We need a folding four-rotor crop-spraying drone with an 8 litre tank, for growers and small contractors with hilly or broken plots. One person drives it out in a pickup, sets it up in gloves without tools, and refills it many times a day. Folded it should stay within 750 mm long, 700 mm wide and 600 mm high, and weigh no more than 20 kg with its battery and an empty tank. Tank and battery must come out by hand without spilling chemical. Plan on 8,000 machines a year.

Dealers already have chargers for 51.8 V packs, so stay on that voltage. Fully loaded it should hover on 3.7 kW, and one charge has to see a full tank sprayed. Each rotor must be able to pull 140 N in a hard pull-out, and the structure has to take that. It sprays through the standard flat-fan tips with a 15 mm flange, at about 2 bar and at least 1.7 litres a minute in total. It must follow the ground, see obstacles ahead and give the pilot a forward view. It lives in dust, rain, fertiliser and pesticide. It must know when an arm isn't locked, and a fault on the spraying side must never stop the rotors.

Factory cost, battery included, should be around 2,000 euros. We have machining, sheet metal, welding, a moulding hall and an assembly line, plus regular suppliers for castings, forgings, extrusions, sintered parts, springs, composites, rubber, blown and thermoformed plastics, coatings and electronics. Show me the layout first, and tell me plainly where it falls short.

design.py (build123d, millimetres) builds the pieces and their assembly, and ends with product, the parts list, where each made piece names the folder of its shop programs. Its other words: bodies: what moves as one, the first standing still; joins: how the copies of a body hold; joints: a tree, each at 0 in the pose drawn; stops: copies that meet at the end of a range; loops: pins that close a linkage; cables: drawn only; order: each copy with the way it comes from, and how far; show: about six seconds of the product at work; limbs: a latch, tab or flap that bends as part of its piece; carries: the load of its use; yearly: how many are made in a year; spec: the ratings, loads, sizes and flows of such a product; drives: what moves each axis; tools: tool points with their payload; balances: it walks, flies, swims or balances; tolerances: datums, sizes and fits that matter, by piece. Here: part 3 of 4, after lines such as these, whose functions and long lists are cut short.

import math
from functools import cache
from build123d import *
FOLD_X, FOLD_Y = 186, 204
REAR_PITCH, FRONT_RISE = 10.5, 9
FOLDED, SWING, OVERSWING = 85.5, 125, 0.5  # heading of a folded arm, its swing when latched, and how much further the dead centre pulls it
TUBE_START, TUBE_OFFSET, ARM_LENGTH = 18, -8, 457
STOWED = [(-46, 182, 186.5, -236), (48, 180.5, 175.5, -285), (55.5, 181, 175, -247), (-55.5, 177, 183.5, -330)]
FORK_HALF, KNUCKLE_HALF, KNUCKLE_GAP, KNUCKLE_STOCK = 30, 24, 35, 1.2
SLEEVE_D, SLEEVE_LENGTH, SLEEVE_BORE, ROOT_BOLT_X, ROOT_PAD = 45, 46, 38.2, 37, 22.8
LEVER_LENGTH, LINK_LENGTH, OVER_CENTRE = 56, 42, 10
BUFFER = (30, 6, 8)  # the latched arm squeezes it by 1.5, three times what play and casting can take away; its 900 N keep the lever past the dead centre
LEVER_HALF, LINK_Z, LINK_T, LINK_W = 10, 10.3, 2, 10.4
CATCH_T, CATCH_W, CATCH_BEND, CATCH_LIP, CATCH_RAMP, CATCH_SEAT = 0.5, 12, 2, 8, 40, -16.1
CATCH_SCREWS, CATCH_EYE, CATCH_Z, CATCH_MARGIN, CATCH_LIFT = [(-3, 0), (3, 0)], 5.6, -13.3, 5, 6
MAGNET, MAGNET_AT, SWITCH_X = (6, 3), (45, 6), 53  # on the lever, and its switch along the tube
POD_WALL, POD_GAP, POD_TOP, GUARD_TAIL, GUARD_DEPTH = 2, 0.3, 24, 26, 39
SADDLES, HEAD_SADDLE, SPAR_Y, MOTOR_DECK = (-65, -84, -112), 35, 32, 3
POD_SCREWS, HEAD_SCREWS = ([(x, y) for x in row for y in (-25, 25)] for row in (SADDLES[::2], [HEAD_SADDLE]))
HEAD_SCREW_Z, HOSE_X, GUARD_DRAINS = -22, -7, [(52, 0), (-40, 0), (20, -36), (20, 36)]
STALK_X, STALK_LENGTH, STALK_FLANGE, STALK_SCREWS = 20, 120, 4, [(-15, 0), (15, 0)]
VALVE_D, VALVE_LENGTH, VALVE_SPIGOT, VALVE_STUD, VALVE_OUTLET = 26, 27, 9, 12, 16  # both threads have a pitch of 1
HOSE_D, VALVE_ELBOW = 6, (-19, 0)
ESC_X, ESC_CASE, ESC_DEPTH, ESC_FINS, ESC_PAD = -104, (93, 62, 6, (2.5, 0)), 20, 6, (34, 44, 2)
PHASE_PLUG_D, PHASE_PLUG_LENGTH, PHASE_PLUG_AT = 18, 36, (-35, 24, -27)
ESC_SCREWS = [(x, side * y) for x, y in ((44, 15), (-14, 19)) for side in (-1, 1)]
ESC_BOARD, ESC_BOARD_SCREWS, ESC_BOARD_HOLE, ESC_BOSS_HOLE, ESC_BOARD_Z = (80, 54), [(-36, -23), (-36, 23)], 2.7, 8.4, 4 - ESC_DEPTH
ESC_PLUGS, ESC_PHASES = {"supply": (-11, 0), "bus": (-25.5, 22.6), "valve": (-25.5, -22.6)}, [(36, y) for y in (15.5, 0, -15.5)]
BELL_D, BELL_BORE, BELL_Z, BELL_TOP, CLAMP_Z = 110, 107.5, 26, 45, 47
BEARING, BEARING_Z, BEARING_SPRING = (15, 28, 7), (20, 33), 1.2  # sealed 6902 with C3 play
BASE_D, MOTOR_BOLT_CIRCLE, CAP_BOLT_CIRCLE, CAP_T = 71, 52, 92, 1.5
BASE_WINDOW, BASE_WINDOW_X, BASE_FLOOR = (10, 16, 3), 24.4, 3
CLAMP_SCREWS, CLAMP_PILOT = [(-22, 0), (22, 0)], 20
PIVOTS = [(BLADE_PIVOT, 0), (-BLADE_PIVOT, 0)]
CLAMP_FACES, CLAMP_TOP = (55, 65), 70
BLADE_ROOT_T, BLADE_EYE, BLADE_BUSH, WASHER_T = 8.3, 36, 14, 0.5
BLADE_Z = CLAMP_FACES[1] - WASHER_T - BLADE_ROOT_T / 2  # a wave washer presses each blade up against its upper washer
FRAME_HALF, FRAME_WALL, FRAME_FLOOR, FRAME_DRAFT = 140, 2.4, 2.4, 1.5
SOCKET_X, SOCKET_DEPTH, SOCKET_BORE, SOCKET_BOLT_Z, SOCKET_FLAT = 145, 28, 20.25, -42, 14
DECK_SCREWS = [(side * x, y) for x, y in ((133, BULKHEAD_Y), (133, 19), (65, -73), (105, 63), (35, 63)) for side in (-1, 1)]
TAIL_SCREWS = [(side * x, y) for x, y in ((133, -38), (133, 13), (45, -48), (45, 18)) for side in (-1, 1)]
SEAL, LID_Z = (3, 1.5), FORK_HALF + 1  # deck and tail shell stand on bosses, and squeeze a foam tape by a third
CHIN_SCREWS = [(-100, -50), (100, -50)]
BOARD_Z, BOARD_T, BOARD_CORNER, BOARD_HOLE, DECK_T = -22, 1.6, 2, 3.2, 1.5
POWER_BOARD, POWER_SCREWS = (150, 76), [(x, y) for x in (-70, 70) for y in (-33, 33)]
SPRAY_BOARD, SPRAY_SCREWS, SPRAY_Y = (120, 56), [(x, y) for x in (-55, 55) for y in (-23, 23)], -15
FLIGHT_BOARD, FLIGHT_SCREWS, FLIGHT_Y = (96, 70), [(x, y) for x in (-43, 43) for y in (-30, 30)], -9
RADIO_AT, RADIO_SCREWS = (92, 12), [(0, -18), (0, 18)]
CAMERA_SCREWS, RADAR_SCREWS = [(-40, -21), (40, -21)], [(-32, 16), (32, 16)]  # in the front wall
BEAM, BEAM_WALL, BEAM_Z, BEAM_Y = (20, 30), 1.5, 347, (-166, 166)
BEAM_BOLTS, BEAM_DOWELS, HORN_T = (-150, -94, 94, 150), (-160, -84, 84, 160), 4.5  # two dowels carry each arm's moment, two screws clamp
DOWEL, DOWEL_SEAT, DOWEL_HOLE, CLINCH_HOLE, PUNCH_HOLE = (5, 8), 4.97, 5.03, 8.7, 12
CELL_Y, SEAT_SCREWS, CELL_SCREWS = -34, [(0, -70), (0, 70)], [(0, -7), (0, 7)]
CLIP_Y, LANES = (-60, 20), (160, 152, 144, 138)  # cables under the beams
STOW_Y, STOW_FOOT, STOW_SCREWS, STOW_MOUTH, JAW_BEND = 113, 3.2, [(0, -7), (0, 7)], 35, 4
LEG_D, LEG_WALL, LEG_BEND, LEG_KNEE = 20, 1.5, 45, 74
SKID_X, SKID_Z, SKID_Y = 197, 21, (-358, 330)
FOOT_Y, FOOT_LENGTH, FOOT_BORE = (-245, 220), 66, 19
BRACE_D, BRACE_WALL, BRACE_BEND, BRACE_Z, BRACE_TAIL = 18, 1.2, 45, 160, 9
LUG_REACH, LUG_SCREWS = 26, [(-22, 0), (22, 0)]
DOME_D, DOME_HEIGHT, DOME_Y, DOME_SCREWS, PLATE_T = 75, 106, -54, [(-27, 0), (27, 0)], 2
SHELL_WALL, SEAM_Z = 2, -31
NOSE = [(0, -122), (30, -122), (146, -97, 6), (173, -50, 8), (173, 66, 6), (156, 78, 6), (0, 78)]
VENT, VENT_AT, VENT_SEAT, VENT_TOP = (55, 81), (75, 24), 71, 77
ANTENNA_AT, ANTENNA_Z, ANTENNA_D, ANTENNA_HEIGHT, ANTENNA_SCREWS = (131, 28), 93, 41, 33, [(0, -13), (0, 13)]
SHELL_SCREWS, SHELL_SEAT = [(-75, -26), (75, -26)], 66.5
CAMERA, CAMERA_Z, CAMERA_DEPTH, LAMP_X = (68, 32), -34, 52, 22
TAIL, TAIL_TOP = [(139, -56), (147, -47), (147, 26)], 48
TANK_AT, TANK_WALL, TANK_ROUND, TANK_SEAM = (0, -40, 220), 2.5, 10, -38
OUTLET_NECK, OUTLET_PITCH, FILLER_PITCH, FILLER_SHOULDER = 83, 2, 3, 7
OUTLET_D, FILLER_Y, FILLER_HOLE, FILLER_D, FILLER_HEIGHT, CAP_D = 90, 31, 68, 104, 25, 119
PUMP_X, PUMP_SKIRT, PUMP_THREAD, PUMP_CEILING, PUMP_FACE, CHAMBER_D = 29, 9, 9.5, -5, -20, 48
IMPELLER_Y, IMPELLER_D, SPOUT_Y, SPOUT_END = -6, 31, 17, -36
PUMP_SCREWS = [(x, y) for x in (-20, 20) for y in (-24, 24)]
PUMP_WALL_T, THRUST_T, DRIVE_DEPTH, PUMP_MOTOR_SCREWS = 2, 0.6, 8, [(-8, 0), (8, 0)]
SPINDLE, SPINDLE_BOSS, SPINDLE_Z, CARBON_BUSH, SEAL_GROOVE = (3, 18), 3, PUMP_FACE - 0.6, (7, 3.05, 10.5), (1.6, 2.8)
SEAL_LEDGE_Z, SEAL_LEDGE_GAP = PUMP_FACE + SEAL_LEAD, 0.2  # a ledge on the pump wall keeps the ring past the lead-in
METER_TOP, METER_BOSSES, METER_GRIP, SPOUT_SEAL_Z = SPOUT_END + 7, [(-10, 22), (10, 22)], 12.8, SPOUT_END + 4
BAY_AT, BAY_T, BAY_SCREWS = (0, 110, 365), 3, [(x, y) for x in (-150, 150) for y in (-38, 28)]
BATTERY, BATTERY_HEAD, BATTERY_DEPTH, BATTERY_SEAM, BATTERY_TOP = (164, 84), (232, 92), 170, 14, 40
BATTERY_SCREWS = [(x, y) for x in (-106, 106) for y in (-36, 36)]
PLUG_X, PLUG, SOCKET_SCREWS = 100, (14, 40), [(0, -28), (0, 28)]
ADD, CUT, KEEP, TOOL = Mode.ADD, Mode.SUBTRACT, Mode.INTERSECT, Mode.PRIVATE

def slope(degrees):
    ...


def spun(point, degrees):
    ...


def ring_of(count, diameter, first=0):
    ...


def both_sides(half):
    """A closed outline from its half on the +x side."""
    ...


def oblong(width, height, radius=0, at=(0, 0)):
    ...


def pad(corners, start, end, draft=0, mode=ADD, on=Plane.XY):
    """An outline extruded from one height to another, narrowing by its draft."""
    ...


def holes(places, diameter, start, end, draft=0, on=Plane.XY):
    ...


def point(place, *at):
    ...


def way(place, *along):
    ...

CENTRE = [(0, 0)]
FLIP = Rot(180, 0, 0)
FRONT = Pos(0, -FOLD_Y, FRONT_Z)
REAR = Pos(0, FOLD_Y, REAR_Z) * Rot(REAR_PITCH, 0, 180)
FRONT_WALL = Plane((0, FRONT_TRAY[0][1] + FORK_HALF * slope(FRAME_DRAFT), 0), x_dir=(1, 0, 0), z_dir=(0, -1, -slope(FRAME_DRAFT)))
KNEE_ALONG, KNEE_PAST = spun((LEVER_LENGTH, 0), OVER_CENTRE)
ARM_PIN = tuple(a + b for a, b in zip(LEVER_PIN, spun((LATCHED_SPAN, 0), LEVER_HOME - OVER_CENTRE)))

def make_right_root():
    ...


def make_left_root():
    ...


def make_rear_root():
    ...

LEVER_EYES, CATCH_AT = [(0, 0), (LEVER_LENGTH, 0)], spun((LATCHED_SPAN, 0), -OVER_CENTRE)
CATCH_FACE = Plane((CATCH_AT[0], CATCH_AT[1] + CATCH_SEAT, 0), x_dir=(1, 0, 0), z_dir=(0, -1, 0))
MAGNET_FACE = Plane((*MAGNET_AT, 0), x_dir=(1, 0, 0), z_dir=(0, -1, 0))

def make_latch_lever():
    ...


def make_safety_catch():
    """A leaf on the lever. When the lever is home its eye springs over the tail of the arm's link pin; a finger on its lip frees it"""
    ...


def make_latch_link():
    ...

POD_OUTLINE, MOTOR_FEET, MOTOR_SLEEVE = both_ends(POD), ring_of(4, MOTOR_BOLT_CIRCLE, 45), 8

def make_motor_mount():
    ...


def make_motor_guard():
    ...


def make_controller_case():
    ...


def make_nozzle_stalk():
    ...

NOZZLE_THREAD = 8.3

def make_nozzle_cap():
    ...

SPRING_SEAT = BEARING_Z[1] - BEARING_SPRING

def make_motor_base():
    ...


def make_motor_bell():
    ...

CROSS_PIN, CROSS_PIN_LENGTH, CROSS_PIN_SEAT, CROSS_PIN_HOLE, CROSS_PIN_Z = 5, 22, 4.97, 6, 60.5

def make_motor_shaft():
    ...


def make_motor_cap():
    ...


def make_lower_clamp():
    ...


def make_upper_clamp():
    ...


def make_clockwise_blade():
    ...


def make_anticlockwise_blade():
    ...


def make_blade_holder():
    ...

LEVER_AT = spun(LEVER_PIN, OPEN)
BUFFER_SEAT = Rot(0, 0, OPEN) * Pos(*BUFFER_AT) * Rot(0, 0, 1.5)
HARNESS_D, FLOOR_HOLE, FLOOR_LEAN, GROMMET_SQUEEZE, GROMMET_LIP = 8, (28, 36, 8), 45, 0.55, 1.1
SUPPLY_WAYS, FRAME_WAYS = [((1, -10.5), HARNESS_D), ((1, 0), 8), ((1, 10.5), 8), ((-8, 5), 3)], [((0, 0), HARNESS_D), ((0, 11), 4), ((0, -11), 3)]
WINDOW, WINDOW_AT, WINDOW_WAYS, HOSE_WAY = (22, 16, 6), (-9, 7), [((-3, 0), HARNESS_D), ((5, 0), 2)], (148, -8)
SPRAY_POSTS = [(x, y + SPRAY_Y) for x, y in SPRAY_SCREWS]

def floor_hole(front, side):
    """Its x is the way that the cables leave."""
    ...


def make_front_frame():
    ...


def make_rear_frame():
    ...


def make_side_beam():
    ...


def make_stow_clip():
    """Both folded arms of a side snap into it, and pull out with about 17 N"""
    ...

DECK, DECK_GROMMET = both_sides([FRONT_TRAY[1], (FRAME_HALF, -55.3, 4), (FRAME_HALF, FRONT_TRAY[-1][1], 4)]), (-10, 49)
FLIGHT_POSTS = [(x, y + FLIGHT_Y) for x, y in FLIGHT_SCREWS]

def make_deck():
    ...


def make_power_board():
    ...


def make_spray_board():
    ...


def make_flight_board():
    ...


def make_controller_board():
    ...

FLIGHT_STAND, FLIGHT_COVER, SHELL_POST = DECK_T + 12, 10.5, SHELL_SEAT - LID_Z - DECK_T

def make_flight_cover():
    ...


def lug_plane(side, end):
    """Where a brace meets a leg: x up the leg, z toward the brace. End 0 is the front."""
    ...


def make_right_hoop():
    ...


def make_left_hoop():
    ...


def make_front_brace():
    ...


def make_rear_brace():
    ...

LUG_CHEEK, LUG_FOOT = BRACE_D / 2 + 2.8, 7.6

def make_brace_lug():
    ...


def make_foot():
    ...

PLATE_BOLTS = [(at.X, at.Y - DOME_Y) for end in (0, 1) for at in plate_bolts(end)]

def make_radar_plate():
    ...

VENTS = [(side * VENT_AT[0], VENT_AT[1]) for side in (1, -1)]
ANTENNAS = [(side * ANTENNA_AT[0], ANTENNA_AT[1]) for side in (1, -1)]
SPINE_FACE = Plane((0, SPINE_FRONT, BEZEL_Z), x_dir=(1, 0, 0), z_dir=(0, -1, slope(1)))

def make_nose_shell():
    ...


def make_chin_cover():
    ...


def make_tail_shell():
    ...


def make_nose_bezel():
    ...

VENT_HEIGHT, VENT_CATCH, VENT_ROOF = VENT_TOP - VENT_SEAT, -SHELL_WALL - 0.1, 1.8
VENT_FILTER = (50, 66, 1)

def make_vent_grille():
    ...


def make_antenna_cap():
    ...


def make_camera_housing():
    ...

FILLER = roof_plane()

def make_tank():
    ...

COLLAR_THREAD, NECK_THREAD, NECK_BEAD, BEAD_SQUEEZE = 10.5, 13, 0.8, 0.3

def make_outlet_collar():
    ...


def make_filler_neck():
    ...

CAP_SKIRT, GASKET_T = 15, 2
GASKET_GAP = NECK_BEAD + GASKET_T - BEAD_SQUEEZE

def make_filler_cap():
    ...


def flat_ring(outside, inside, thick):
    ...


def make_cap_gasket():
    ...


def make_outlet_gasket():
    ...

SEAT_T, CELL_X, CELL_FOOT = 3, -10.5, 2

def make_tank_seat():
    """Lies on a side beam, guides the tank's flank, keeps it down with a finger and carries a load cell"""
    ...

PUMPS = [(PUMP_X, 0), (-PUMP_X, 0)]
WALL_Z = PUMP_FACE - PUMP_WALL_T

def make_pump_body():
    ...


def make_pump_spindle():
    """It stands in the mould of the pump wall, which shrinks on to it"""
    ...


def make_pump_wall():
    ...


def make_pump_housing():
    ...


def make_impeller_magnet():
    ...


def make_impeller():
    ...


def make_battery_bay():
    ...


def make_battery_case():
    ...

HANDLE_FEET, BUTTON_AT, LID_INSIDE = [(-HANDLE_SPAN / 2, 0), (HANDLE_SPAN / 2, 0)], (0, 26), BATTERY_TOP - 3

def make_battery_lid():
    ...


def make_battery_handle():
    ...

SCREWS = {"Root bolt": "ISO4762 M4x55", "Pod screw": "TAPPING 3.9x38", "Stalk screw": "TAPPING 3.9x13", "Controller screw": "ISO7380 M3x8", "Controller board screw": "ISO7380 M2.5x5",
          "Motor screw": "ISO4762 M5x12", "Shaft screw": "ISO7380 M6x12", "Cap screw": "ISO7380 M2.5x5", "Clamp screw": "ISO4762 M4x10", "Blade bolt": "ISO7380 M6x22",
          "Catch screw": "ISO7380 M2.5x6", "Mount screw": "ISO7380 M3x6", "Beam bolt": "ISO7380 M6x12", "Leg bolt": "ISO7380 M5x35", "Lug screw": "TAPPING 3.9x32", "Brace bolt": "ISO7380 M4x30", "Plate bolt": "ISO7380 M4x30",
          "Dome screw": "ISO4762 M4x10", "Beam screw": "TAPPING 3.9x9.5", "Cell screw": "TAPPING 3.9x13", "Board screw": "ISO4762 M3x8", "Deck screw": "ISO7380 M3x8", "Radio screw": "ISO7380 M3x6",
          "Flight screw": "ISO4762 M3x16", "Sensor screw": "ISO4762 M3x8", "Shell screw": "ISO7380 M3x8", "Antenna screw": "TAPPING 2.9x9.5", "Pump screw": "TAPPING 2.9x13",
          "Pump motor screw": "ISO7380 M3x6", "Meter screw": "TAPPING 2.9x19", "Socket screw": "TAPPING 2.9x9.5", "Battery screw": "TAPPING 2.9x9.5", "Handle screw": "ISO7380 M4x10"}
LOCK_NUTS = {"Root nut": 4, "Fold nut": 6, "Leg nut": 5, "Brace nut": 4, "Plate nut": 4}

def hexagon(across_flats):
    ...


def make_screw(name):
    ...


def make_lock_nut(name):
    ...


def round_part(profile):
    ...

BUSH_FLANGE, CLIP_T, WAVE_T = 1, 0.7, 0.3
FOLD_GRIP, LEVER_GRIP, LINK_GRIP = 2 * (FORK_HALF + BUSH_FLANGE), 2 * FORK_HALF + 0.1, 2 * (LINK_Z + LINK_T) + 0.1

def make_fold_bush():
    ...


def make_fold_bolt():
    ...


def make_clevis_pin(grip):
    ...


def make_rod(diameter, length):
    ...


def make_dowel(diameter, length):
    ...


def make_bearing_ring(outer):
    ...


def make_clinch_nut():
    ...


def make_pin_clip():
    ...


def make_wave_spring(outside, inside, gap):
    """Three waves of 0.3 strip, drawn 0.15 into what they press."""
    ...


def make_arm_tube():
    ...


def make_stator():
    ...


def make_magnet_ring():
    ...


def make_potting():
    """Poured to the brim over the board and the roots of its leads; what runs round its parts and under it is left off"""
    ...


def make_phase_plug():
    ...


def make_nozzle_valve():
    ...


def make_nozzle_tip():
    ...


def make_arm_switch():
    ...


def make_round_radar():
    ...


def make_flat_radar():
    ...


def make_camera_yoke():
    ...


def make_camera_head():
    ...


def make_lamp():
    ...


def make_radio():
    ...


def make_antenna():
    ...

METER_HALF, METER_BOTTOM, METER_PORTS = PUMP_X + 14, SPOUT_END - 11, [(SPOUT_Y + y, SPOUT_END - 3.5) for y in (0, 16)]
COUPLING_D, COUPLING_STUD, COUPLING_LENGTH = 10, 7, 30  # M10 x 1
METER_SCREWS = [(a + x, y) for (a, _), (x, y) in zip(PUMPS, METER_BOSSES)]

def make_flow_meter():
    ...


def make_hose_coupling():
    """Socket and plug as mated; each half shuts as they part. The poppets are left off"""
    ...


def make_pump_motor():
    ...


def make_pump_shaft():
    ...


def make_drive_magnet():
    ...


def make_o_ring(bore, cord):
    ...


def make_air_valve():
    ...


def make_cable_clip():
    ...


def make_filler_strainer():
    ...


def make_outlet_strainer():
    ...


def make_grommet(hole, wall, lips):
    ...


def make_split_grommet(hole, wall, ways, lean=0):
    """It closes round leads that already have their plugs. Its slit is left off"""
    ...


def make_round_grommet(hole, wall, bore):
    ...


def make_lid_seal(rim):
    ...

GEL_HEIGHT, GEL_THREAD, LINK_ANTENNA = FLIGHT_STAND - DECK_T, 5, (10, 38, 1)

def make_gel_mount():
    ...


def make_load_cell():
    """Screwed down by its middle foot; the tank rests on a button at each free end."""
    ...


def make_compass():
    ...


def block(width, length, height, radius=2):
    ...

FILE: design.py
def make_power_button():
    return round_part([(0, -14), (6, -14), (6, 0), (7.5, 0), (7, 1.5), (0, 1.5)])


def make_hex_nut(size, flats, high):
    with BuildPart() as nut:
        pad(hexagon(flats), 0, high)
        holes(CENTRE, size, 0, high)
    return nut.part


def make_battery_plug():
    with BuildPart() as plug:
        pad(oblong(*PLUG, 2), -14, 8)
        pad(oblong(PLUG[0] + 6, PLUG[1] + 6, 2), 2.2, 4.2)
    return plug.part


def make_battery_socket():
    with BuildPart() as socket:
        pad(oblong(PLUG[0] + 4.6, PLUG[1] + 4.6, 2), -0.2, -24)
        pad(oblong(9, 66, 3), -10, -12)
        pad(oblong(PLUG[0] + 0.2, PLUG[1] + 0.2, 2), 0, -14.5, mode=CUT)
        holes(SOCKET_SCREWS, 3.3, -10, -12)
    return socket.part


# Places. The arms count front right, front left, rear right, rear left
CORNERS = [(FRONT, 1), (FRONT, -1), (REAR, -1), (REAR, 1)]
ARM_NAMES = ["front right", "front left", "rear right", "rear left"]
ARM_PIN_AT = spun(ARM_PIN, FOLDED)
LATCH_SPAN = math.dist(LEVER_AT, ARM_PIN_AT)
LEVER_ANGLE = math.degrees(math.atan2(ARM_PIN_AT[1] - LEVER_AT[1], ARM_PIN_AT[0] - LEVER_AT[0]) - math.acos((LEVER_LENGTH ** 2 + LATCH_SPAN ** 2 - LINK_LENGTH ** 2) / (2 * LEVER_LENGTH * LATCH_SPAN)))
KNEE_AT = tuple(a + b for a, b in zip(LEVER_AT, spun((LEVER_LENGTH, 0), LEVER_ANGLE)))
LINK_ANGLE = math.degrees(math.atan2(KNEE_AT[1] - ARM_PIN_AT[1], KNEE_AT[0] - ARM_PIN_AT[0]))

FOLDS = [frame * Pos(side * FOLD_X, 0, 0) * Rot(0, 90 - 90 * side, 0) for frame, side in CORNERS]
ROOTS = [fold * Rot(0, 0, FOLDED) for fold in FOLDS]
TUBES = [root * Pos(TUBE_START, TUBE_OFFSET, 0) * Rot(90 - 90 * side, -FRONT_RISE * (frame is FRONT), 0) for root, (frame, side) in zip(ROOTS, CORNERS)]
MOTORS = [tube * Pos(ARM_LENGTH, 0, 0) for tube in TUBES]
ROTORS = [motor * Rot(0, 0, stowed[0]) for motor, stowed in zip(MOTORS, STOWED)]
BLADES = [rotor * Pos(*pivot, BLADE_Z) * Rot(0, 0, heading - stowed[0]) for rotor, stowed in zip(ROTORS, STOWED) for pivot, heading in zip(PIVOTS, stowed[1:3])]
HOLDERS = [motor * Plane((stowed[3], 0, 0), x_dir=(0, -side, 0), z_dir=(-side, 0, 0)).location for motor, stowed, (_, side) in zip(MOTORS, STOWED, CORNERS)]
ROOT_BOLTS = [tube * Pos(ROOT_BOLT_X, 0, 0) * Rot(90 * side, 0, 0) for tube, (_, side) in zip(TUBES, CORNERS)]
CONTROLLERS = [motor * Pos(ESC_X, 0, -GUARD_TAIL) for motor in MOTORS]
STALKS = [motor * Pos(STALK_X, 0, -GUARD_DEPTH) for motor in MOTORS]
LUGS = [lug_plane(side, end).location for end in (0, 1) for side in (1, -1)]
LEG_BOLTS = [frame * Pos(side * SOCKET_X, 0, SOCKET_BOLT_Z) * Rot(90, 0, 0) for frame, side in CORNERS]
BEAM_FIXINGS, BEAM_PINS = ([Pos(side * FRAME_HALF, y, BEAM_Z) * Rot(0, 90 * side, 0) for side in (1, -1) for y in along] for along in (BEAM_BOLTS, BEAM_DOWELS))
BEAM_WALLS = 2 * [3.55, 4.25, 4.25, 4.5]  # of the drafted castings, under each head
LEVERS = [fold * Pos(*LEVER_AT) * Rot(0, 0, LEVER_ANGLE) for fold in FOLDS]
CATCHES = [lever * Pos(*CATCH_AT) * Rot(0, 90 - 90 * side, 0) for lever, (_, side) in zip(LEVERS, CORNERS)]
SWITCHES = [tube * Pos(SWITCH_X, 0, 0) * Rot(-side * (70 if frame is FRONT else 90), 0, 0) for tube, (frame, side) in zip(TUBES, CORNERS)]
GLANDS = [frame * floor_hole(frame is FRONT, side) for frame, side in CORNERS]
WINDOWS = [fold * Plane.YZ.location * Pos(WINDOW_AT[0], side * WINDOW_AT[1], FRAME_HALF - FOLD_X - 3) for fold, (_, side) in zip(FOLDS, CORNERS)]
COMPASS = LUGS[3] * Pos(-56, 0, 0)
BEAM_X, BEAM_TOP = FRAME_HALF + BEAM[0] / 2, BEAM_Z + BEAM[1] / 2
SOCKET_GRIP, LUG_GRIP = SOCKET_FLAT + 0.1, LUG_CHEEK + 0.04
CELLS = [Pos(side * BEAM_X, CELL_Y, BEAM_TOP) * Rot(0, 0, 90 - 90 * side) for side in (1, -1)]

STOWS = [Rot(0, 0, 90 - 90 * side) * Pos(FRAME_HALF + BEAM[0], side * STOW_Y, BEAM_Z) * Rot(90, 0, 0) for side in (1, -1)]
DOME = Pos(0, DOME_Y, BRACE_Z - BRACE_D / 2 - PLATE_T)
ON_DECK, ON_WALL = FRONT * Pos(0, 0, LID_Z), FRONT * FRONT_WALL.location
CAMERA_AT = ON_WALL * Pos(0, CAMERA_Z, 0)
TANK, BAY = Pos(*TANK_AT), Pos(*BAY_AT)
NECK = TANK * FILLER.location
CAP = NECK * Pos(0, 0, FILLER_HEIGHT + GASKET_GAP)
CHAMBERS = [TANK * Pos(*at) for at in PUMPS]
SPINDLES = [chamber * Pos(0, IMPELLER_Y, 0) for chamber in CHAMBERS]
COUPLINGS = [TANK * Pos(side * METER_HALF, *port) * Rot(0, 90 * side, 0) for port in METER_PORTS for side in (1, -1)]
PUMP_MOTOR_Z, CELLS_Z, CELLS_HEIGHT = WALL_Z - DRIVE_DEPTH - 2, 2.2 - BATTERY_DEPTH, 166
MANAGER_TOP = CELLS_Z + CELLS_HEIGHT + 14


def nose_cheek(side, z=17):
    """The inside of the nose's front wall, clear of the metal."""
    inner, outer = (Vector(side * x, y, z) for x, y, *_ in NOSE[1:3])
    along = (outer - inner).normalized() * -side
    inward = along.cross(Vector(0, 0, 1))
    return FRONT * Plane((2 * inner + outer) / 3 + inward * (SHELL_WALL + (z - SEAM_Z) * slope(2)), x_dir=along, z_dir=inward - Vector(0, 0, slope(2))).location


def each(places, spots=CENTRE, z=0, turn=Location()):
    return [place * Pos(*spot, z) * turn for place in places for spot in spots]


def pins(spots, z, turn=Location()):
    """The same spots at each fold, right way up."""
    return [frame * Pos(side * (FOLD_X + x), y, z) * turn for frame, side in CORNERS for x, y in spots]


def copies(piece, places):
    return [place * piece for place in places]


if __name__ == "__main__":
    assembly = Compound(children=[
        FRONT * make_front_frame(),  # Front frame-1
        REAR * make_rear_frame(),  # Rear frame-1
        GLANDS[0] * make_split_grommet(FLOOR_HOLE, FRAME_FLOOR, SUPPLY_WAYS, FLOOR_LEAN),  # Supply grommet-1
        *copies(make_split_grommet(FLOOR_HOLE, FRAME_FLOOR, FRAME_WAYS, FLOOR_LEAN), GLANDS[1:]),  # Frame grommet
        *copies(make_split_grommet(WINDOW, 3, WINDOW_WAYS), WINDOWS),  # Harness grommet
        *copies(make_round_grommet(HOSE_D + 3, 4, HOSE_D), pins([(HOSE_WAY[0] - FOLD_X, 16.1)], HOSE_WAY[1], Rot(90, 0, 0))),  # Hose grommet
        FRONT * Pos(0, 0, FORK_HALF) * make_lid_seal(DECK),  # Deck seal-1
        REAR * Pos(0, 0, FORK_HALF) * make_lid_seal(both_sides(TAIL)),  # Tail seal-1
        *copies(make_side_beam(), [Pos(side * BEAM_X, 0, BEAM_Z) * Rot(0, 90 - 90 * side, 0) for side in (1, -1)]),  # Side beam
        *copies(make_dowel(*DOWEL), each(BEAM_PINS, z=-HORN_T)),  # Beam dowel
        *copies(make_screw("Beam bolt"), [place * Pos(0, 0, -wall) * FLIP for place, wall in zip(BEAM_FIXINGS, BEAM_WALLS)]),  # Beam bolt
        *copies(make_clinch_nut(), each(BEAM_FIXINGS, z=BEAM_WALL)),  # Beam nut
        *copies(make_stow_clip(), STOWS),  # Stow clip
        *copies(make_cable_clip(), [Pos(side * BEAM_X, y, BEAM_Z - BEAM[1] / 2) for side in (1, -1) for y in CLIP_Y]),  # Cable clip
        Location() * make_right_hoop(),  # Right hoop-1
        Location() * make_left_hoop(),  # Left hoop-1
        *copies(make_foot(), [Pos(side * SKID_X, y, SKID_Z) * Rot(90, 0, 0) for side in (1, -1) for y in FOOT_Y]),  # Foot
        *copies(make_screw("Leg bolt"), each(LEG_BOLTS, z=SOCKET_GRIP)),  # Leg bolt
        *copies(make_lock_nut("Leg nut"), each(LEG_BOLTS, z=-SOCKET_GRIP, turn=FLIP)),  # Leg nut
        *copies(make_brace_lug(), LUGS),  # Brace lug
        *copies(make_screw("Lug screw"), each(LUGS, LUG_SCREWS, -LEG_D / 2, FLIP)),  # Lug screw
        Location() * make_front_brace(),  # Front brace-1
        Location() * make_rear_brace(),  # Rear brace-1
        *copies(make_screw("Brace bolt"), each(LUGS, [(0, -LUG_GRIP)], LUG_REACH, Rot(90, 0, 0))),  # Brace bolt
        *copies(make_lock_nut("Brace nut"), each(LUGS, [(0, LUG_GRIP)], LUG_REACH, Rot(-90, 0, 0))),  # Brace nut
        DOME * make_radar_plate(),  # Radar plate-1
        DOME * make_round_radar(),  # Round radar-1
        COMPASS * make_compass(),  # Compass-1
        *copies(make_screw("Dome screw"), each([DOME], DOME_SCREWS, PLATE_T)),  # Dome screw
        *copies(make_screw("Plate bolt"), each([DOME], PLATE_BOLTS, PLATE_T + BRACE_D)),  # Plate bolt
        *copies(make_lock_nut("Plate nut"), each([DOME], PLATE_BOLTS, 0, FLIP)),  # Plate nut
        *copies(make_tank_seat(), CELLS),  # Tank seat
        *copies(make_load_cell(), each(CELLS, z=SEAT_T)),  # Load cell
        BAY * make_battery_bay(),  # Battery bay-1
        *copies(make_screw("Beam screw"), each(CELLS, SEAT_SCREWS, SEAT_T) + each([BAY], BAY_SCREWS) + each([stow * Plane.YZ.location for stow in STOWS], STOW_SCREWS, STOW_FOOT)),  # Beam screw
        *copies(make_screw("Cell screw"), each(CELLS, CELL_SCREWS, SEAT_T + CELL_FOOT)),  # Cell screw
        BAY * Pos(PLUG_X, 0, 0) * make_battery_socket(),  # Battery socket-1
        *copies(make_screw("Socket screw"), each([BAY * Pos(PLUG_X, 0, 0)], SOCKET_SCREWS, -12, FLIP)),  # Socket screw
        FRONT * Pos(0, 0, BOARD_Z) * make_power_board(),  # Power board-1
        REAR * Pos(0, SPRAY_Y, BOARD_Z) * make_spray_board(),  # Spray board-1
        *copies(make_screw("Board screw"), each([FRONT], POWER_SCREWS, BOARD_Z + BOARD_T) + each([REAR], SPRAY_POSTS, BOARD_Z + BOARD_T)),  # Board screw
        *copies(make_arm_switch(), SWITCHES),  # Arm switch
        ON_DECK * make_deck(),  # Deck-1
        ON_DECK * Pos(*DECK_GROMMET) * make_round_grommet(14, DECK_T, 4),  # Deck grommet-1
        *copies(make_screw("Deck screw"), each([ON_DECK], DECK_SCREWS, DECK_T) + each([ON_DECK], SHELL_SCREWS, 0, FLIP)),  # Deck screw
        *copies(make_gel_mount(), each([ON_DECK], FLIGHT_POSTS, DECK_T)),  # Gel mount
        *copies(make_screw("Mount screw"), each([ON_DECK], FLIGHT_POSTS, 0, FLIP)),  # Mount screw
        *copies(make_hex_nut(3, 6, SHELL_POST), each([ON_DECK], SHELL_SCREWS, DECK_T)),  # Shell standoff
        ON_DECK * Pos(0, FLIGHT_Y, FLIGHT_STAND) * make_flight_board(),  # Flight board-1
        ON_DECK * Pos(0, FLIGHT_Y, FLIGHT_STAND + BOARD_T) * make_flight_cover(),  # Flight cover-1
        *copies(make_screw("Flight screw"), each([ON_DECK], FLIGHT_POSTS, FLIGHT_STAND + BOARD_T + FLIGHT_COVER)),  # Flight screw
        ON_DECK * Pos(*RADIO_AT, DECK_T) * make_radio(),  # Radio-1
        *copies(make_screw("Radio screw"), each([ON_DECK * Pos(*RADIO_AT)], RADIO_SCREWS, 0, FLIP)),  # Radio screw
        ON_WALL * make_flat_radar(),  # Flat radar-1
        CAMERA_AT * make_camera_housing(),  # Camera housing-1
        CAMERA_AT * make_camera_yoke(),  # Camera yoke-1
        CAMERA_AT * make_camera_head(),  # Camera head-1
        *copies(make_lamp(), each([CAMERA_AT], [(LAMP_X, 0), (-LAMP_X, 0)])),  # Lamp
        *copies(make_screw("Sensor screw"), each([ON_WALL], CAMERA_SCREWS + RADAR_SCREWS, 2.5)),  # Sensor screw
        FRONT * make_nose_shell(),  # Nose shell-1
        FRONT * make_chin_cover(),  # Chin cover-1
        REAR * make_tail_shell(),  # Tail shell-1
        *copies(make_screw("Shell screw"), each([FRONT], SHELL_SCREWS, SHELL_SEAT + 3) + each([FRONT], CHIN_SCREWS, -FORK_HALF - 3, FLIP) + each([REAR], TAIL_SCREWS, LID_Z + SHELL_WALL)),  # Shell screw
        FRONT * SPINE_FACE.location * make_nose_bezel(),  # Nose bezel-1
        *copies(make_vent_grille(), each([FRONT], VENTS, VENT_SEAT)),  # Vent grille
        *copies(block(*VENT_FILTER), each([FRONT], VENTS, VENT_TOP - VENT_ROOF - VENT_FILTER[2])),  # Vent filter
        *copies(make_antenna(), each([FRONT], ANTENNAS, ANTENNA_Z)),  # Antenna
        *copies(block(*LINK_ANTENNA), [nose_cheek(1), nose_cheek(-1)]),  # Link antenna
        *copies(make_antenna_cap(), each([FRONT], ANTENNAS, ANTENNA_Z)),  # Antenna cap
        *copies(make_screw("Antenna screw"), each(each([FRONT], ANTENNAS), ANTENNA_SCREWS, ANTENNA_Z - SHELL_WALL, FLIP)),  # Antenna screw
        *copies(make_fold_bush(), pins(CENTRE, FORK_HALF) + pins(CENTRE, -FORK_HALF, FLIP)),  # Fold bush
        *copies(make_fold_bolt(), pins(CENTRE, FOLD_GRIP / 2)),  # Fold bolt
        *copies(make_lock_nut("Fold nut"), pins(CENTRE, -FOLD_GRIP / 2, FLIP)),  # Fold nut
        *copies(block(*BUFFER, 0.5), [fold * BUFFER_SEAT * Rot(0, 90, 0) for fold in FOLDS]),  # Fold buffer
        ROOTS[0] * make_right_root(),  # Right root-1
        ROOTS[1] * make_left_root(),  # Left root-1
        *copies(make_rear_root(), ROOTS[2:]),  # Rear root
        *copies(make_latch_lever(), LEVERS),  # Latch lever
        *copies(make_safety_catch(), CATCHES),  # Safety catch
        *copies(make_screw("Catch screw"), each([lever * CATCH_FACE.location for lever in LEVERS], CATCH_SCREWS, CATCH_T)),  # Catch screw
        *copies(make_rod(*MAGNET), [lever * MAGNET_FACE.location for lever in LEVERS]),  # Lever magnet
        *copies(make_latch_link(), [fold * Pos(*ARM_PIN_AT, z) * Rot(0, 0, LINK_ANGLE) for fold in FOLDS for z in (LINK_Z, -LINK_Z - LINK_T)]),  # Latch link
        *copies(make_clevis_pin(LEVER_GRIP), pins([LEVER_AT], FORK_HALF)),  # Lever pin
        *copies(make_clevis_pin(LINK_GRIP), pins([KNEE_AT, ARM_PIN_AT], LINK_Z + LINK_T)),  # Link pin
        *copies(make_pin_clip(), pins([KNEE_AT, ARM_PIN_AT], LINK_Z + LINK_T - LINK_GRIP - CLIP_T) + pins([LEVER_AT], FORK_HALF - LEVER_GRIP - CLIP_T)),  # Pin clip
        *copies(make_arm_tube(), TUBES),  # Arm tube
        *copies(make_screw("Root bolt"), each(ROOT_BOLTS, z=ROOT_PAD)),  # Root bolt
        *copies(make_lock_nut("Root nut"), each(ROOT_BOLTS, z=-ROOT_PAD, turn=FLIP)),  # Root nut
        *copies(make_motor_mount(), MOTORS),  # Motor mount
        *copies(make_motor_guard(), MOTORS),  # Motor guard
        *copies(make_screw("Pod screw"), [place for motor in MOTORS for place in each([motor], POD_SCREWS, POD_TOP) + each([motor], HEAD_SCREWS, HEAD_SCREW_Z, FLIP)]),  # Pod screw
        *copies(make_controller_case(), CONTROLLERS),  # Controller case
        *copies(block(*ESC_PAD), each(CONTROLLERS, [(ESC_PHASES[0][0] - 20, 0)], ESC_BOARD_Z - ESC_PAD[2])),  # Thermal pad
        *copies(make_controller_board(), each(CONTROLLERS, z=ESC_BOARD_Z)),  # Controller board
        *copies(make_screw("Controller board screw"), each(CONTROLLERS, ESC_BOARD_SCREWS, ESC_BOARD_Z + BOARD_T)),  # Controller board screw
        *copies(make_screw("Controller screw"), each(CONTROLLERS, ESC_SCREWS, POD_WALL)),  # Controller screw
        *copies(make_potting(), CONTROLLERS),  # Potting
        *copies(make_phase_plug(), [motor * Pos(*PHASE_PLUG_AT) * Rot(0, 90, 0) for motor in MOTORS]),  # Phase plug
        *copies(make_nozzle_stalk(), STALKS),  # Nozzle stalk
        *copies(make_screw("Stalk screw"), each(STALKS, STALK_SCREWS, -STALK_FLANGE, FLIP)),  # Stalk screw
        *copies(make_nozzle_valve(), each(STALKS, z=-STALK_LENGTH)),  # Nozzle valve
        *copies(make_nozzle_tip(), each(STALKS, z=-STALK_LENGTH - VALVE_LENGTH - VALVE_SPIGOT)),  # Nozzle tip
        *copies(make_nozzle_cap(), each(STALKS, z=-STALK_LENGTH - VALVE_LENGTH - 1, turn=Rot(0, 0, 75))),  # Nozzle cap
        *copies(make_motor_base(), MOTORS),  # Motor base
        *copies(flat_ring(MOTOR_SLEEVE, 5.3, MOTOR_DECK), each(MOTORS, MOTOR_FEET, POD_TOP - MOTOR_DECK)),  # Motor sleeve
        *copies(flat_ring(15, 5.3, 1), each(MOTORS, MOTOR_FEET, POD_TOP - MOTOR_DECK - 1)),  # Motor washer
        *copies(make_screw("Motor screw"), each(MOTORS, MOTOR_FEET, POD_TOP - MOTOR_DECK - 1, FLIP)),  # Motor screw
        *copies(make_grommet(BASE_WINDOW, BASE_FLOOR, 1), each(MOTORS, [(0, BASE_WINDOW_X)], POD_TOP, Rot(0, 0, 90))),  # Motor grommet
        *copies(make_stator(), MOTORS),  # Stator
        *copies(make_bearing_ring(True), [motor * Pos(0, 0, z) for motor in MOTORS for z in BEARING_Z]),  # Bearing outer ring
        *copies(make_bearing_ring(False), [motor * Pos(0, 0, z) for motor in MOTORS for z in BEARING_Z]),  # Bearing inner ring
        *copies(flat_ring(18, BEARING[0] + 0.1, BEARING_Z[1] - BEARING_Z[0] - BEARING[2]), each(MOTORS, z=BEARING_Z[0] + BEARING[2])),  # Bearing spacer
        *copies(make_wave_spring(27.6, 24, BEARING_SPRING), each(MOTORS, z=SPRING_SEAT)),  # Bearing spring
        *copies(make_motor_shaft(), ROTORS),  # Motor shaft
        *copies(flat_ring(18, 6.4, 1.6), each(ROTORS, z=BEARING_Z[0] - 1.6)),  # Shaft washer
        *copies(make_screw("Shaft screw"), each(ROTORS, z=BEARING_Z[0] - 1.6, turn=FLIP)),  # Shaft screw
        *copies(make_motor_bell(), ROTORS),  # Motor bell
        *copies(make_magnet_ring(), ROTORS),  # Magnet ring
        *copies(make_motor_cap(), each(ROTORS, z=BELL_TOP)),  # Motor cap
        *copies(make_screw("Cap screw"), each(ROTORS, ring_of(4, CAP_BOLT_CIRCLE, 45), BELL_TOP + CAP_T)),  # Cap screw
        *copies(make_lower_clamp(), ROTORS),  # Lower clamp
        *copies(make_screw("Clamp screw"), each(ROTORS, CLAMP_SCREWS, CLAMP_FACES[0] - 4.5)),  # Clamp screw
        *copies(make_upper_clamp(), ROTORS),  # Upper clamp
        *copies(make_dowel(CROSS_PIN, CROSS_PIN_LENGTH), each(ROTORS, [(0, CROSS_PIN_LENGTH / 2)], CROSS_PIN_Z, Rot(90, 0, 0))),  # Cross pin
        *copies(flat_ring(BLADE_BUSH, 6.2, CLAMP_FACES[1] - CLAMP_FACES[0]), each(ROTORS, PIVOTS, CLAMP_FACES[0])),  # Blade bush
        *copies(make_wave_spring(22, BLADE_BUSH + 0.3, BLADE_Z - BLADE_ROOT_T / 2 - WASHER_T - CLAMP_FACES[0]), each(ROTORS, PIVOTS, CLAMP_FACES[0])),  # Wave washer
        *copies(flat_ring(28, BLADE_BUSH + 0.2, WASHER_T), [place * Pos(0, 0, z) for place in BLADES for z in (-BLADE_ROOT_T / 2 - WASHER_T, BLADE_ROOT_T / 2)]),  # Blade washer
        *copies(make_screw("Blade bolt"), each(ROTORS, PIVOTS, CLAMP_TOP)),  # Blade bolt
        *copies(make_clockwise_blade(), BLADES[:2] + BLADES[6:]),  # Clockwise blade
        *copies(make_anticlockwise_blade(), BLADES[2:6]),  # Anticlockwise blade
        *copies(make_blade_holder(), HOLDERS),  # Blade holder
        TANK * make_tank(),  # Tank-1
        TANK * make_outlet_collar(),  # Outlet collar-1
        NECK * make_filler_neck(),  # Filler neck-1
        NECK * Pos(0, 0, 3.62) * make_filler_strainer(),  # Filler strainer-1
        CAP * make_filler_cap(),  # Filler cap-1
        CAP * make_air_valve(),  # Air valve-1
        CAP * Pos(0, 0, -GASKET_T) * make_cap_gasket(),  # Cap gasket-1
        TANK * make_pump_body(),  # Pump body-1
        TANK * Pos(0, 0, -GASKET_GAP) * make_outlet_gasket(),  # Outlet gasket-1
        TANK * Pos(0, 0, -GASKET_GAP) * make_outlet_strainer(),  # Outlet strainer-1
        *copies(make_pump_wall(), CHAMBERS),  # Pump wall
        *copies(make_o_ring(CHAMBER_D, 2), each(CHAMBERS, z=SEAL_LEDGE_Z + 1)),  # Pump seal
        *copies(make_o_ring(8, 1.5), each(CHAMBERS, [(0, SPOUT_Y)], SPOUT_SEAL_Z)),  # Spout seal
        *copies(make_pump_housing(), CHAMBERS),  # Pump housing
        *copies(make_screw("Pump screw"), each(CHAMBERS, PUMP_SCREWS, WALL_Z - 2.5, FLIP)),  # Pump screw
        *copies(make_pump_spindle(), CHAMBERS),  # Pump spindle
        *copies(flat_ring(*CARBON_BUSH[:2], THRUST_T), each(SPINDLES, z=PUMP_FACE + SPINDLE_BOSS) + each(SPINDLES, z=PUMP_CEILING - THRUST_T)),  # Thrust washer
        *copies(flat_ring(*CARBON_BUSH), each(SPINDLES, z=PUMP_FACE + SPINDLE_BOSS + THRUST_T)),  # Impeller bush
        *copies(make_impeller(), each(SPINDLES, z=PUMP_FACE + THRUST_T)),  # Impeller
        *copies(make_impeller_magnet(), each(SPINDLES, z=PUMP_FACE + THRUST_T)),  # Impeller magnet
        *copies(make_drive_magnet(), each(SPINDLES, z=WALL_Z - 0.5)),  # Drive magnet
        *copies(make_pump_motor(), each(SPINDLES, z=PUMP_MOTOR_Z)),  # Pump motor
        *copies(make_pump_shaft(), each(SPINDLES, z=PUMP_MOTOR_Z)),  # Pump motor shaft
        *copies(make_screw("Pump motor screw"), each(SPINDLES, PUMP_MOTOR_SCREWS, PUMP_MOTOR_Z + 2)),  # Pump motor screw
        TANK * make_flow_meter(),  # Flow meter-1
        *copies(make_hose_coupling(), COUPLINGS),  # Hose coupling
        *copies(make_screw("Meter screw"), each([TANK], METER_SCREWS, METER_TOP - METER_GRIP, FLIP)),  # Meter screw
        BAY * make_battery_case(),  # Battery case-1
        BAY * Pos(0, 0, CELLS_Z) * block(152, 72, CELLS_HEIGHT, 3),  # Cell stack-1
        BAY * Pos(0, -8, CELLS_Z + CELLS_HEIGHT) * block(130, 50, 14),  # Battery manager-1
        BAY * Pos(PLUG_X, 0, 0) * make_battery_plug(),  # Battery plug-1
        BAY * make_battery_lid(),  # Battery lid-1
        *copies(make_screw("Battery screw"), each([BAY], BATTERY_SCREWS, BATTERY_SEAM + 2)),  # Battery screw
        BAY * Pos(0, 0, BATTERY_TOP) * make_battery_handle(),  # Battery handle-1
        *copies(make_screw("Handle screw"), each([BAY], HANDLE_FEET, LID_INSIDE, FLIP)),  # Handle screw
        BAY * Pos(*BUTTON_AT, BATTERY_TOP) * make_power_button(),  # Power button-1
        BAY * Pos(*BUTTON_AT, LID_INSIDE) * FLIP * make_hex_nut(12, 14, 3),  # Button nut-1
        BAY * Pos(0, -8, MANAGER_TOP) * block(70, 40, LID_INSIDE - MANAGER_TOP + 0.5),  # Cell cushion-1
    ])


# Pieces
def made(material, finish, *names, **more):
    return {name: {"folder": name.lower().replace(" ", "_"), "material": material, "finish": finish, **more} for name in names}


def bought(name, material, finish, grams=None, **more):
    return {"bought": name, "material": material, "finish": finish, **({"grams": grams} if grams else {}), **more}


def thread(male, d, pitch, start, end, places=CENTRE):
    return [{"male": male, "d": d, "pitch": pitch, "from": [*at, start], "to": [*at, end]} for at in places]


GREY, BLACK, SLATE, ORANGE, WHITE = "#a5b3be plastic", "#202329 plastic", "#3a4456 plastic", "#f0641e plastic", "#e9f0ee plastic"
COAT, STAINLESS = "#22262d paint", "stainless steel"
ROTOR_MOTOR = "frameless brushless outer-rotor motor 100 x 10, 36 slots, 84 rpm/V, 52 V 2500 W peak"
PUMP_MOTOR = "sealed brushless motor 28 x 20 with driver, 52 V 40 W"
PILOT_CAMERA = "pilot camera with tilt servo, 12 V 3 W"
PIECES = {
    **made("aluminium A380", COAT, "Front frame", "Rear frame", "Right root", "Left root", "Rear root", "Latch lever", "Controller case", "Motor base", "Motor bell"),
    **made("aluminium 6063-T6", COAT, "Side beam"),
    **made("aluminium 6061-T6", COAT, "Right hoop", "Left hoop", "Front brace", "Rear brace"),
    **made("aluminium 6061-T6", "#333b48 paint", "Lower clamp", "Upper clamp"),
    **made("aluminium 6061-T6", "#46546a paint", "Battery handle"),
    **made("aluminium 5052-H32", COAT, "Deck", "Radar plate"),
    **made("stainless steel 304", "blackened steel", "Latch link"),
    **made("stainless steel 303", STAINLESS, "Motor shaft"),
    **made("stainless spring steel 301", STAINLESS, "Safety catch", flexible=True),
    **made("PA6-GF30", BLACK, "Motor mount", "Motor guard", "Brace lug", "Battery bay", "Tank seat", "Stow clip"),
    **made("PA6-GF30", BLACK, "Nozzle stalk", threads=thread(False, VALVE_STUD, 1, -STALK_LENGTH, 12 - STALK_LENGTH)),
    **made("PA6-GF30", SLATE, "Clockwise blade", "Anticlockwise blade", "Motor cap"),
    **made("acetal (POM)", ORANGE, "Nozzle cap", threads=thread(False, VALVE_OUTLET, 1, 0, -NOZZLE_THREAD)),
    **made("foam", "#25282f foam", "Blade holder"),
    **made("rubber EPDM", "#4a4846 rubber", "Foot"),
    **made("rubber FKM", "black rubber", "Cap gasket", "Outlet gasket"),
    **made("ASA", GREY, "Nose shell", "Chin cover", "Tail shell", "Antenna cap"),
    **made("ASA", ORANGE, "Nose bezel"),
    **made("ASA", "#14171e plastic", "Vent grille", "Camera housing", "Flight cover"),
    **made("HDPE", WHITE, "Tank"),
    **made("HDPE", WHITE, "Outlet collar", threads=thread(True, OUTLET_D, OUTLET_PITCH, 0, COLLAR_THREAD)),
    **made("HDPE", WHITE, "Filler neck", threads=thread(True, FILLER_D, FILLER_PITCH, FILLER_HEIGHT, FILLER_HEIGHT - NECK_THREAD)),

    **made("PP", "#3c434f plastic", "Filler cap", threads=thread(False, FILLER_D, FILLER_PITCH, -CAP_SKIRT, 0)),
    **made("PP-GF30", BLACK, "Pump body", threads=thread(False, OUTLET_D, OUTLET_PITCH, PUMP_SKIRT, PUMP_SKIRT - PUMP_THREAD)),
    **made("PP-GF30", BLACK, "Pump wall", "Pump housing"),
    **made("acetal (POM)", WHITE, "Impeller"),
    **made("PC-ABS V0", "#46546a plastic", "Battery case", "Battery lid"),
    **made("FR4", "green plastic", "Power board", "Spray board", "Flight board", "Controller board"),
    **{name: {"bought": size, "material": "stainless steel 304", "finish": STAINLESS} for name, size in SCREWS.items()},
    **{name: {"bought": f"ISO10511 M{size}", "material": "stainless steel 304", "finish": STAINLESS} for name, size in LOCK_NUTS.items()},
    "Gel mount": bought("silicone gel mount 10 x 12, M3 each end, 0.2 N/mm", "silicone", "#7d8fb5 rubber", 2,
                        threads=thread(False, 3, 0.5, 0, GEL_THREAD) + thread(False, 3, 0.5, GEL_HEIGHT, GEL_HEIGHT - GEL_THREAD)),  # the flight board floats at 19 Hz
    "Shell standoff": bought("hexagon spacer M3 x 34, 6 across flats", "stainless steel 304", STAINLESS, threads=thread(False, 3, 0.5, 0, SHELL_POST)),
    "Beam nut": {"bought": "CLINCH M6"},
    "Beam dowel": {"bought": "ISO2338 5x8", "material": "stainless steel 304"},
    "Lever magnet": {"bought": "MAGNET 6x3"},
    "Pin clip": {"bought": "DIN6799 4"},
    "Cross pin": {"bought": "ISO2338 5x22"},
    "Pump seal": {"bought": "ORING 48x2", "material": "rubber FKM"},
    "Spout seal": {"bought": "ORING 8x1.5", "material": "rubber FKM"},
    "Bearing outer ring": {"bought": "BEARING 6902"},
    "Bearing inner ring": {"bought": "BEARING 6902"},
    "Motor washer": bought("wide washer ISO 7093 M5", "stainless steel 304", STAINLESS),
    "Motor sleeve": bought("compression limiter 5.3 x 8 x 3", "stainless steel 304", STAINLESS),
    "Wave washer": bought("wave spring washer 14.3 x 22 x 0.3, 1.2 high when free", "stainless spring steel 301", STAINLESS, flexible=True),
    "Bearing spring": bought("wave spring washer 24 x 27.6 x 0.3, 2.5 high when free", "stainless spring steel 301", STAINLESS, flexible=True),
    "Bearing spacer": bought("spacer sleeve 15.1 x 18 x 6", "stainless steel 304", STAINLESS),
    "Shaft washer": bought("wide washer ISO 7093 M6", "stainless steel 304", STAINLESS),
    "Fold bush": bought("flanged polymer plain bearing 8 x 12 x 6", "acetal (POM)", BLACK),
    "Fold buffer": bought("polyurethane rubber buffer strip 30 x 6 x 8, 80 Shore A", "rubber", "black rubber"),
    "Fold bolt": bought("low-head shoulder screw 8 x 61, M6", "stainless steel 304", STAINLESS, threads=thread(True, 6, 1, 0.8 - FOLD_GRIP, -FOLD_GRIP - 8)),
    "Lever pin": bought("grooved clevis pin 5 x 60", "stainless steel 304", STAINLESS),
    "Link pin": bought("grooved clevis pin 5 x 25", "stainless steel 304", STAINLESS),
    "Supply grommet": bought("split sealing grommet for a 28 x 36 hole, ways 8, 8, 8 and 3", "rubber EPDM", "black rubber"),
    "Frame grommet": bought("split sealing grommet for a 28 x 36 hole, ways 8, 4 and 3", "rubber EPDM", "black rubber"),
    "Harness grommet": bought("split sealing grommet for a 22 x 16 hole, ways 8 and 2", "rubber EPDM", "black rubber"),
    "Hose grommet": bought("grommet for a 9 mm hole, bore 6", "rubber EPDM", "black rubber"),
    "Deck grommet": bought("split sealing grommet for a 14 mm hole, bore 4", "rubber EPDM", "black rubber"),
    **{name: bought("self-adhesive closed-cell EPDM foam tape 3 x 1.5", "foam", "#25282f foam") for name in ("Deck seal", "Tail seal")},
    "Motor grommet": bought("oblong grommet for a 10 x 16 hole", "silicone", "black rubber"),
    "Blade bush": bought("spacer sleeve 6.2 x 14 x 10", "stainless steel 304", STAINLESS),
    "Blade washer": bought("glass-filled PTFE thrust washer 14.2 x 28 x 0.5", "PTFE", "dark grey plastic"),
    "Arm tube": bought("carbon fibre tube 38 x 35 x 500, cut and drilled", "carbon fibre", "#191b20 plastic", 130),  # roll-wrapped to order
    "Stator": bought(ROTOR_MOTOR, "copper", "copper", 290),
    "Magnet ring": bought(ROTOR_MOTOR, "steel", "steel", 88),
    "Thermal pad": bought("self-adhesive thermal gap pad 34 x 44 x 2", "silicone", "#7d8fb5 rubber", 7),
    "Potting": bought("soft polyurethane potting resin, 75 ml", "resin", "black rubber", 80),
    "Phase plug": bought("sealed, keyed three-pole plug and socket, 60 A, 18 x 36", "PA66", BLACK, 16),
    "Nozzle valve": bought("anti-drip solenoid valve with plug and swivelling push-in elbow for 6 mm hose, 12 V 2 W", "PP", BLACK, 42, threads=thread(True, VALVE_STUD, 1, 0, 10) + thread(True, VALVE_OUTLET, 1, -VALVE_LENGTH, -VALVE_LENGTH - VALVE_SPIGOT)),
    "Nozzle tip": bought("flat-fan spray tip 110-015 with seal", "acetal (POM)", ORANGE, 1),
    "Arm switch": bought("sealed Hall switch 14 x 9 x 4, on at 10 mT, 12 V 0.1 W", "PBT-GF30", BLACK, 1),  # on only with the arm open and its lever within 5 degrees of home
    "Round radar": bought("all-round radar module 75 x 106, 12 V 12 W", "PC", "#6e6e6a plastic", 300, threads=thread(False, 4, 0.7, 0, -10, DOME_SCREWS)),
    "Flat radar": bought("forward radar module, 12 V 4 W", "PC", "#8f9ba5 plastic", 70),
    "Camera yoke": bought(PILOT_CAMERA, "ABS", BLACK, 16),
    "Camera head": bought(PILOT_CAMERA, "ABS", "#30343a plastic", 9),
    "Lamp": bought("twin LED lamp module, 12 V 2 W", "PC", "#aab0b4 plastic", 5),
    "Radio": bought("control and video radio with satellite receiver, 12 V 5 W", "aluminium", "aluminium", 45, threads=thread(False, 3, 0.5, 0, 7, RADIO_SCREWS)),
    "Vent filter": bought("self-adhesive water-repellent filter felt 50 x 66 x 1", "felt", "#14171e felt", 1),
    "Cable clip": bought("self-adhesive hinged cable clip 31 x 12", "PA66", BLACK, 2),
    "Air valve": bought("push-in duckbill vent valve for a 5 mm hole", "rubber FKM", "black rubber"),
    "Antenna": bought("helical satellite antenna 17 x 27", "PC", "#b98a3c plastic", 10),
    "Link antenna": bought("self-adhesive dipole antenna 2.4 and 5.8 GHz, 38 x 10", "FR4", BLACK, 1),
    "Compass": bought("sealed CAN compass module for a 20 mm tube, 12 V 0.3 W", "PC", BLACK, 6),
    "Load cell": bought("sealed twin-beam load cell 100 x 12 x 7, 20 kg", "aluminium", "aluminium", 17),
    "Flow meter": bought("two-channel electromagnetic flow meter with plug, 12 V 1 W", "PP", BLACK, 60,
                         threads=[{"male": False, "d": COUPLING_D, "pitch": 1, "from": [side * METER_HALF, *port], "to": [side * (METER_HALF - COUPLING_STUD - 1), *port]} for port in METER_PORTS for side in (1, -1)]),
    "Hose coupling": bought("quick coupling, both halves self-sealing, M10 x 1 with seal to push-in for 6 mm hose", "PP", BLACK, 5, threads=thread(True, COUPLING_D, 1, 0, -COUPLING_STUD)),
    "Pump motor": bought(PUMP_MOTOR, "aluminium", COAT, 44, threads=thread(False, 3, 0.5, 0, -6, PUMP_MOTOR_SCREWS)),
    "Pump motor shaft": bought(PUMP_MOTOR, "stainless steel 304", STAINLESS, 2),
    "Drive magnet": bought("multipole disc magnet 24 x 4.5 in a steel pot with hub", "steel", "nickel", 15),
    "Impeller magnet": bought("multipole ring magnet 24 x 12 x 3, steel backed and epoxy coated", "steel", BLACK, 8),
    "Pump spindle": bought("ground alumina pump shaft 3 x 18", "ceramic", WHITE),
    "Impeller bush": bought("carbon-graphite pump bearing 3.05 x 7 x 10.5", "graphite", BLACK),
    "Thrust washer": bought("alumina thrust washer 3.05 x 7 x 0.6", "ceramic", WHITE),
    "Filler strainer": bought("basket strainer 68 x 40, 50 mesh", "stainless steel 316", STAINLESS, 14),
    "Outlet strainer": bought("dome strainer 78 x 12, 100 mesh", "stainless steel 316", STAINLESS, 9),
    "Cell stack": bought("stack of 14 lithium pouch cells, 51.8 V 9.5 Ah, 30 C, with cell taps", "lithium cell", "aluminium", 3200),
    "Battery manager": bought("14-cell protection and balancing module with CAN, thermistor, fuse and 250 A switch", "FR4", "green plastic", 130),
    "Battery plug": bought("anti-spark blade plug with 3 data pins, 60 V 250 A", "PBT-GF30 V0", BLACK, 35),
    "Battery socket": bought("anti-spark blade socket with 3 data pins, 60 V 250 A", "PBT-GF30 V0", BLACK, 40),
    "Power button": bought("sealed push button 12 mm", "PC", BLACK, 4, threads=thread(True, 12, 0.75, 0, -14)),
    "Button nut": bought("panel nut M12 x 0.75", "brass", "nickel", threads=thread(False, 12, 0.75, 0, 3)),
    "Cell cushion": bought("self-adhesive foam pad 70 x 40, 35 thick when free", "foam", "#25282f foam", 4),  # drawn squeezed
}

ROOT_NAMES = ["Right root-1", "Left root-1", "Rear root-1", "Rear root-2"]
GLAND_NAMES = ["Supply grommet-1", "Frame grommet-1", "Frame grommet-2", "Frame grommet-3"]


# Bodies, joins and joints
def named(name, first, last=None):
    return [f"{name}-{k}" for k in (range(first, last + 1) if last else range(1, first + 1))]


def of(k, name, count=1):
    """The copies of a piece that belong to arm or pump k."""
    return named(name, k * count + 1, (k + 1) * count)


def one(k, *names):
    return [f"{name}-{k + 1}" for name in names]


def blade_names(k):
    return of(k // 2, "Clockwise blade" if CORNERS[k][1] > 0 else "Anticlockwise blade", 2)


def hinge(name, on, moves, place, at=(0, 0, 0), axis=(0, 0, 1), **more):
    return {"name": name, "type": "hinge", "on": on, "moves": moves, "at": point(place, *at), "axis": way(place, *axis), **more}


def spread(k, j):
    """The turn that takes a stowed blade to its flying place."""
    return (STOWED[k][0] + 180 * j - STOWED[k][1 + j] + 180) % 360 - 180


KNEE_TRAVEL = (LEVER_ANGLE - LINK_ANGLE) % 360 + math.degrees(math.asin(KNEE_PAST / LINK_LENGTH)) - OVER_CENTRE
LOCKED = [("Shaft screw", 1, "Motor shaft"), ("Blade bolt", 2, "Lower clamp"), ("Clamp screw", 2, "Motor bell"), ("Cap screw", 4, "Motor bell"), ("Motor screw", 4, "Motor base")]
BODIES, JOINS, JOINTS, STOPS, LOOPS, DRIVES, SNAPS = {"frame": ["Front frame-1"]}, [], [], [], [], [], []
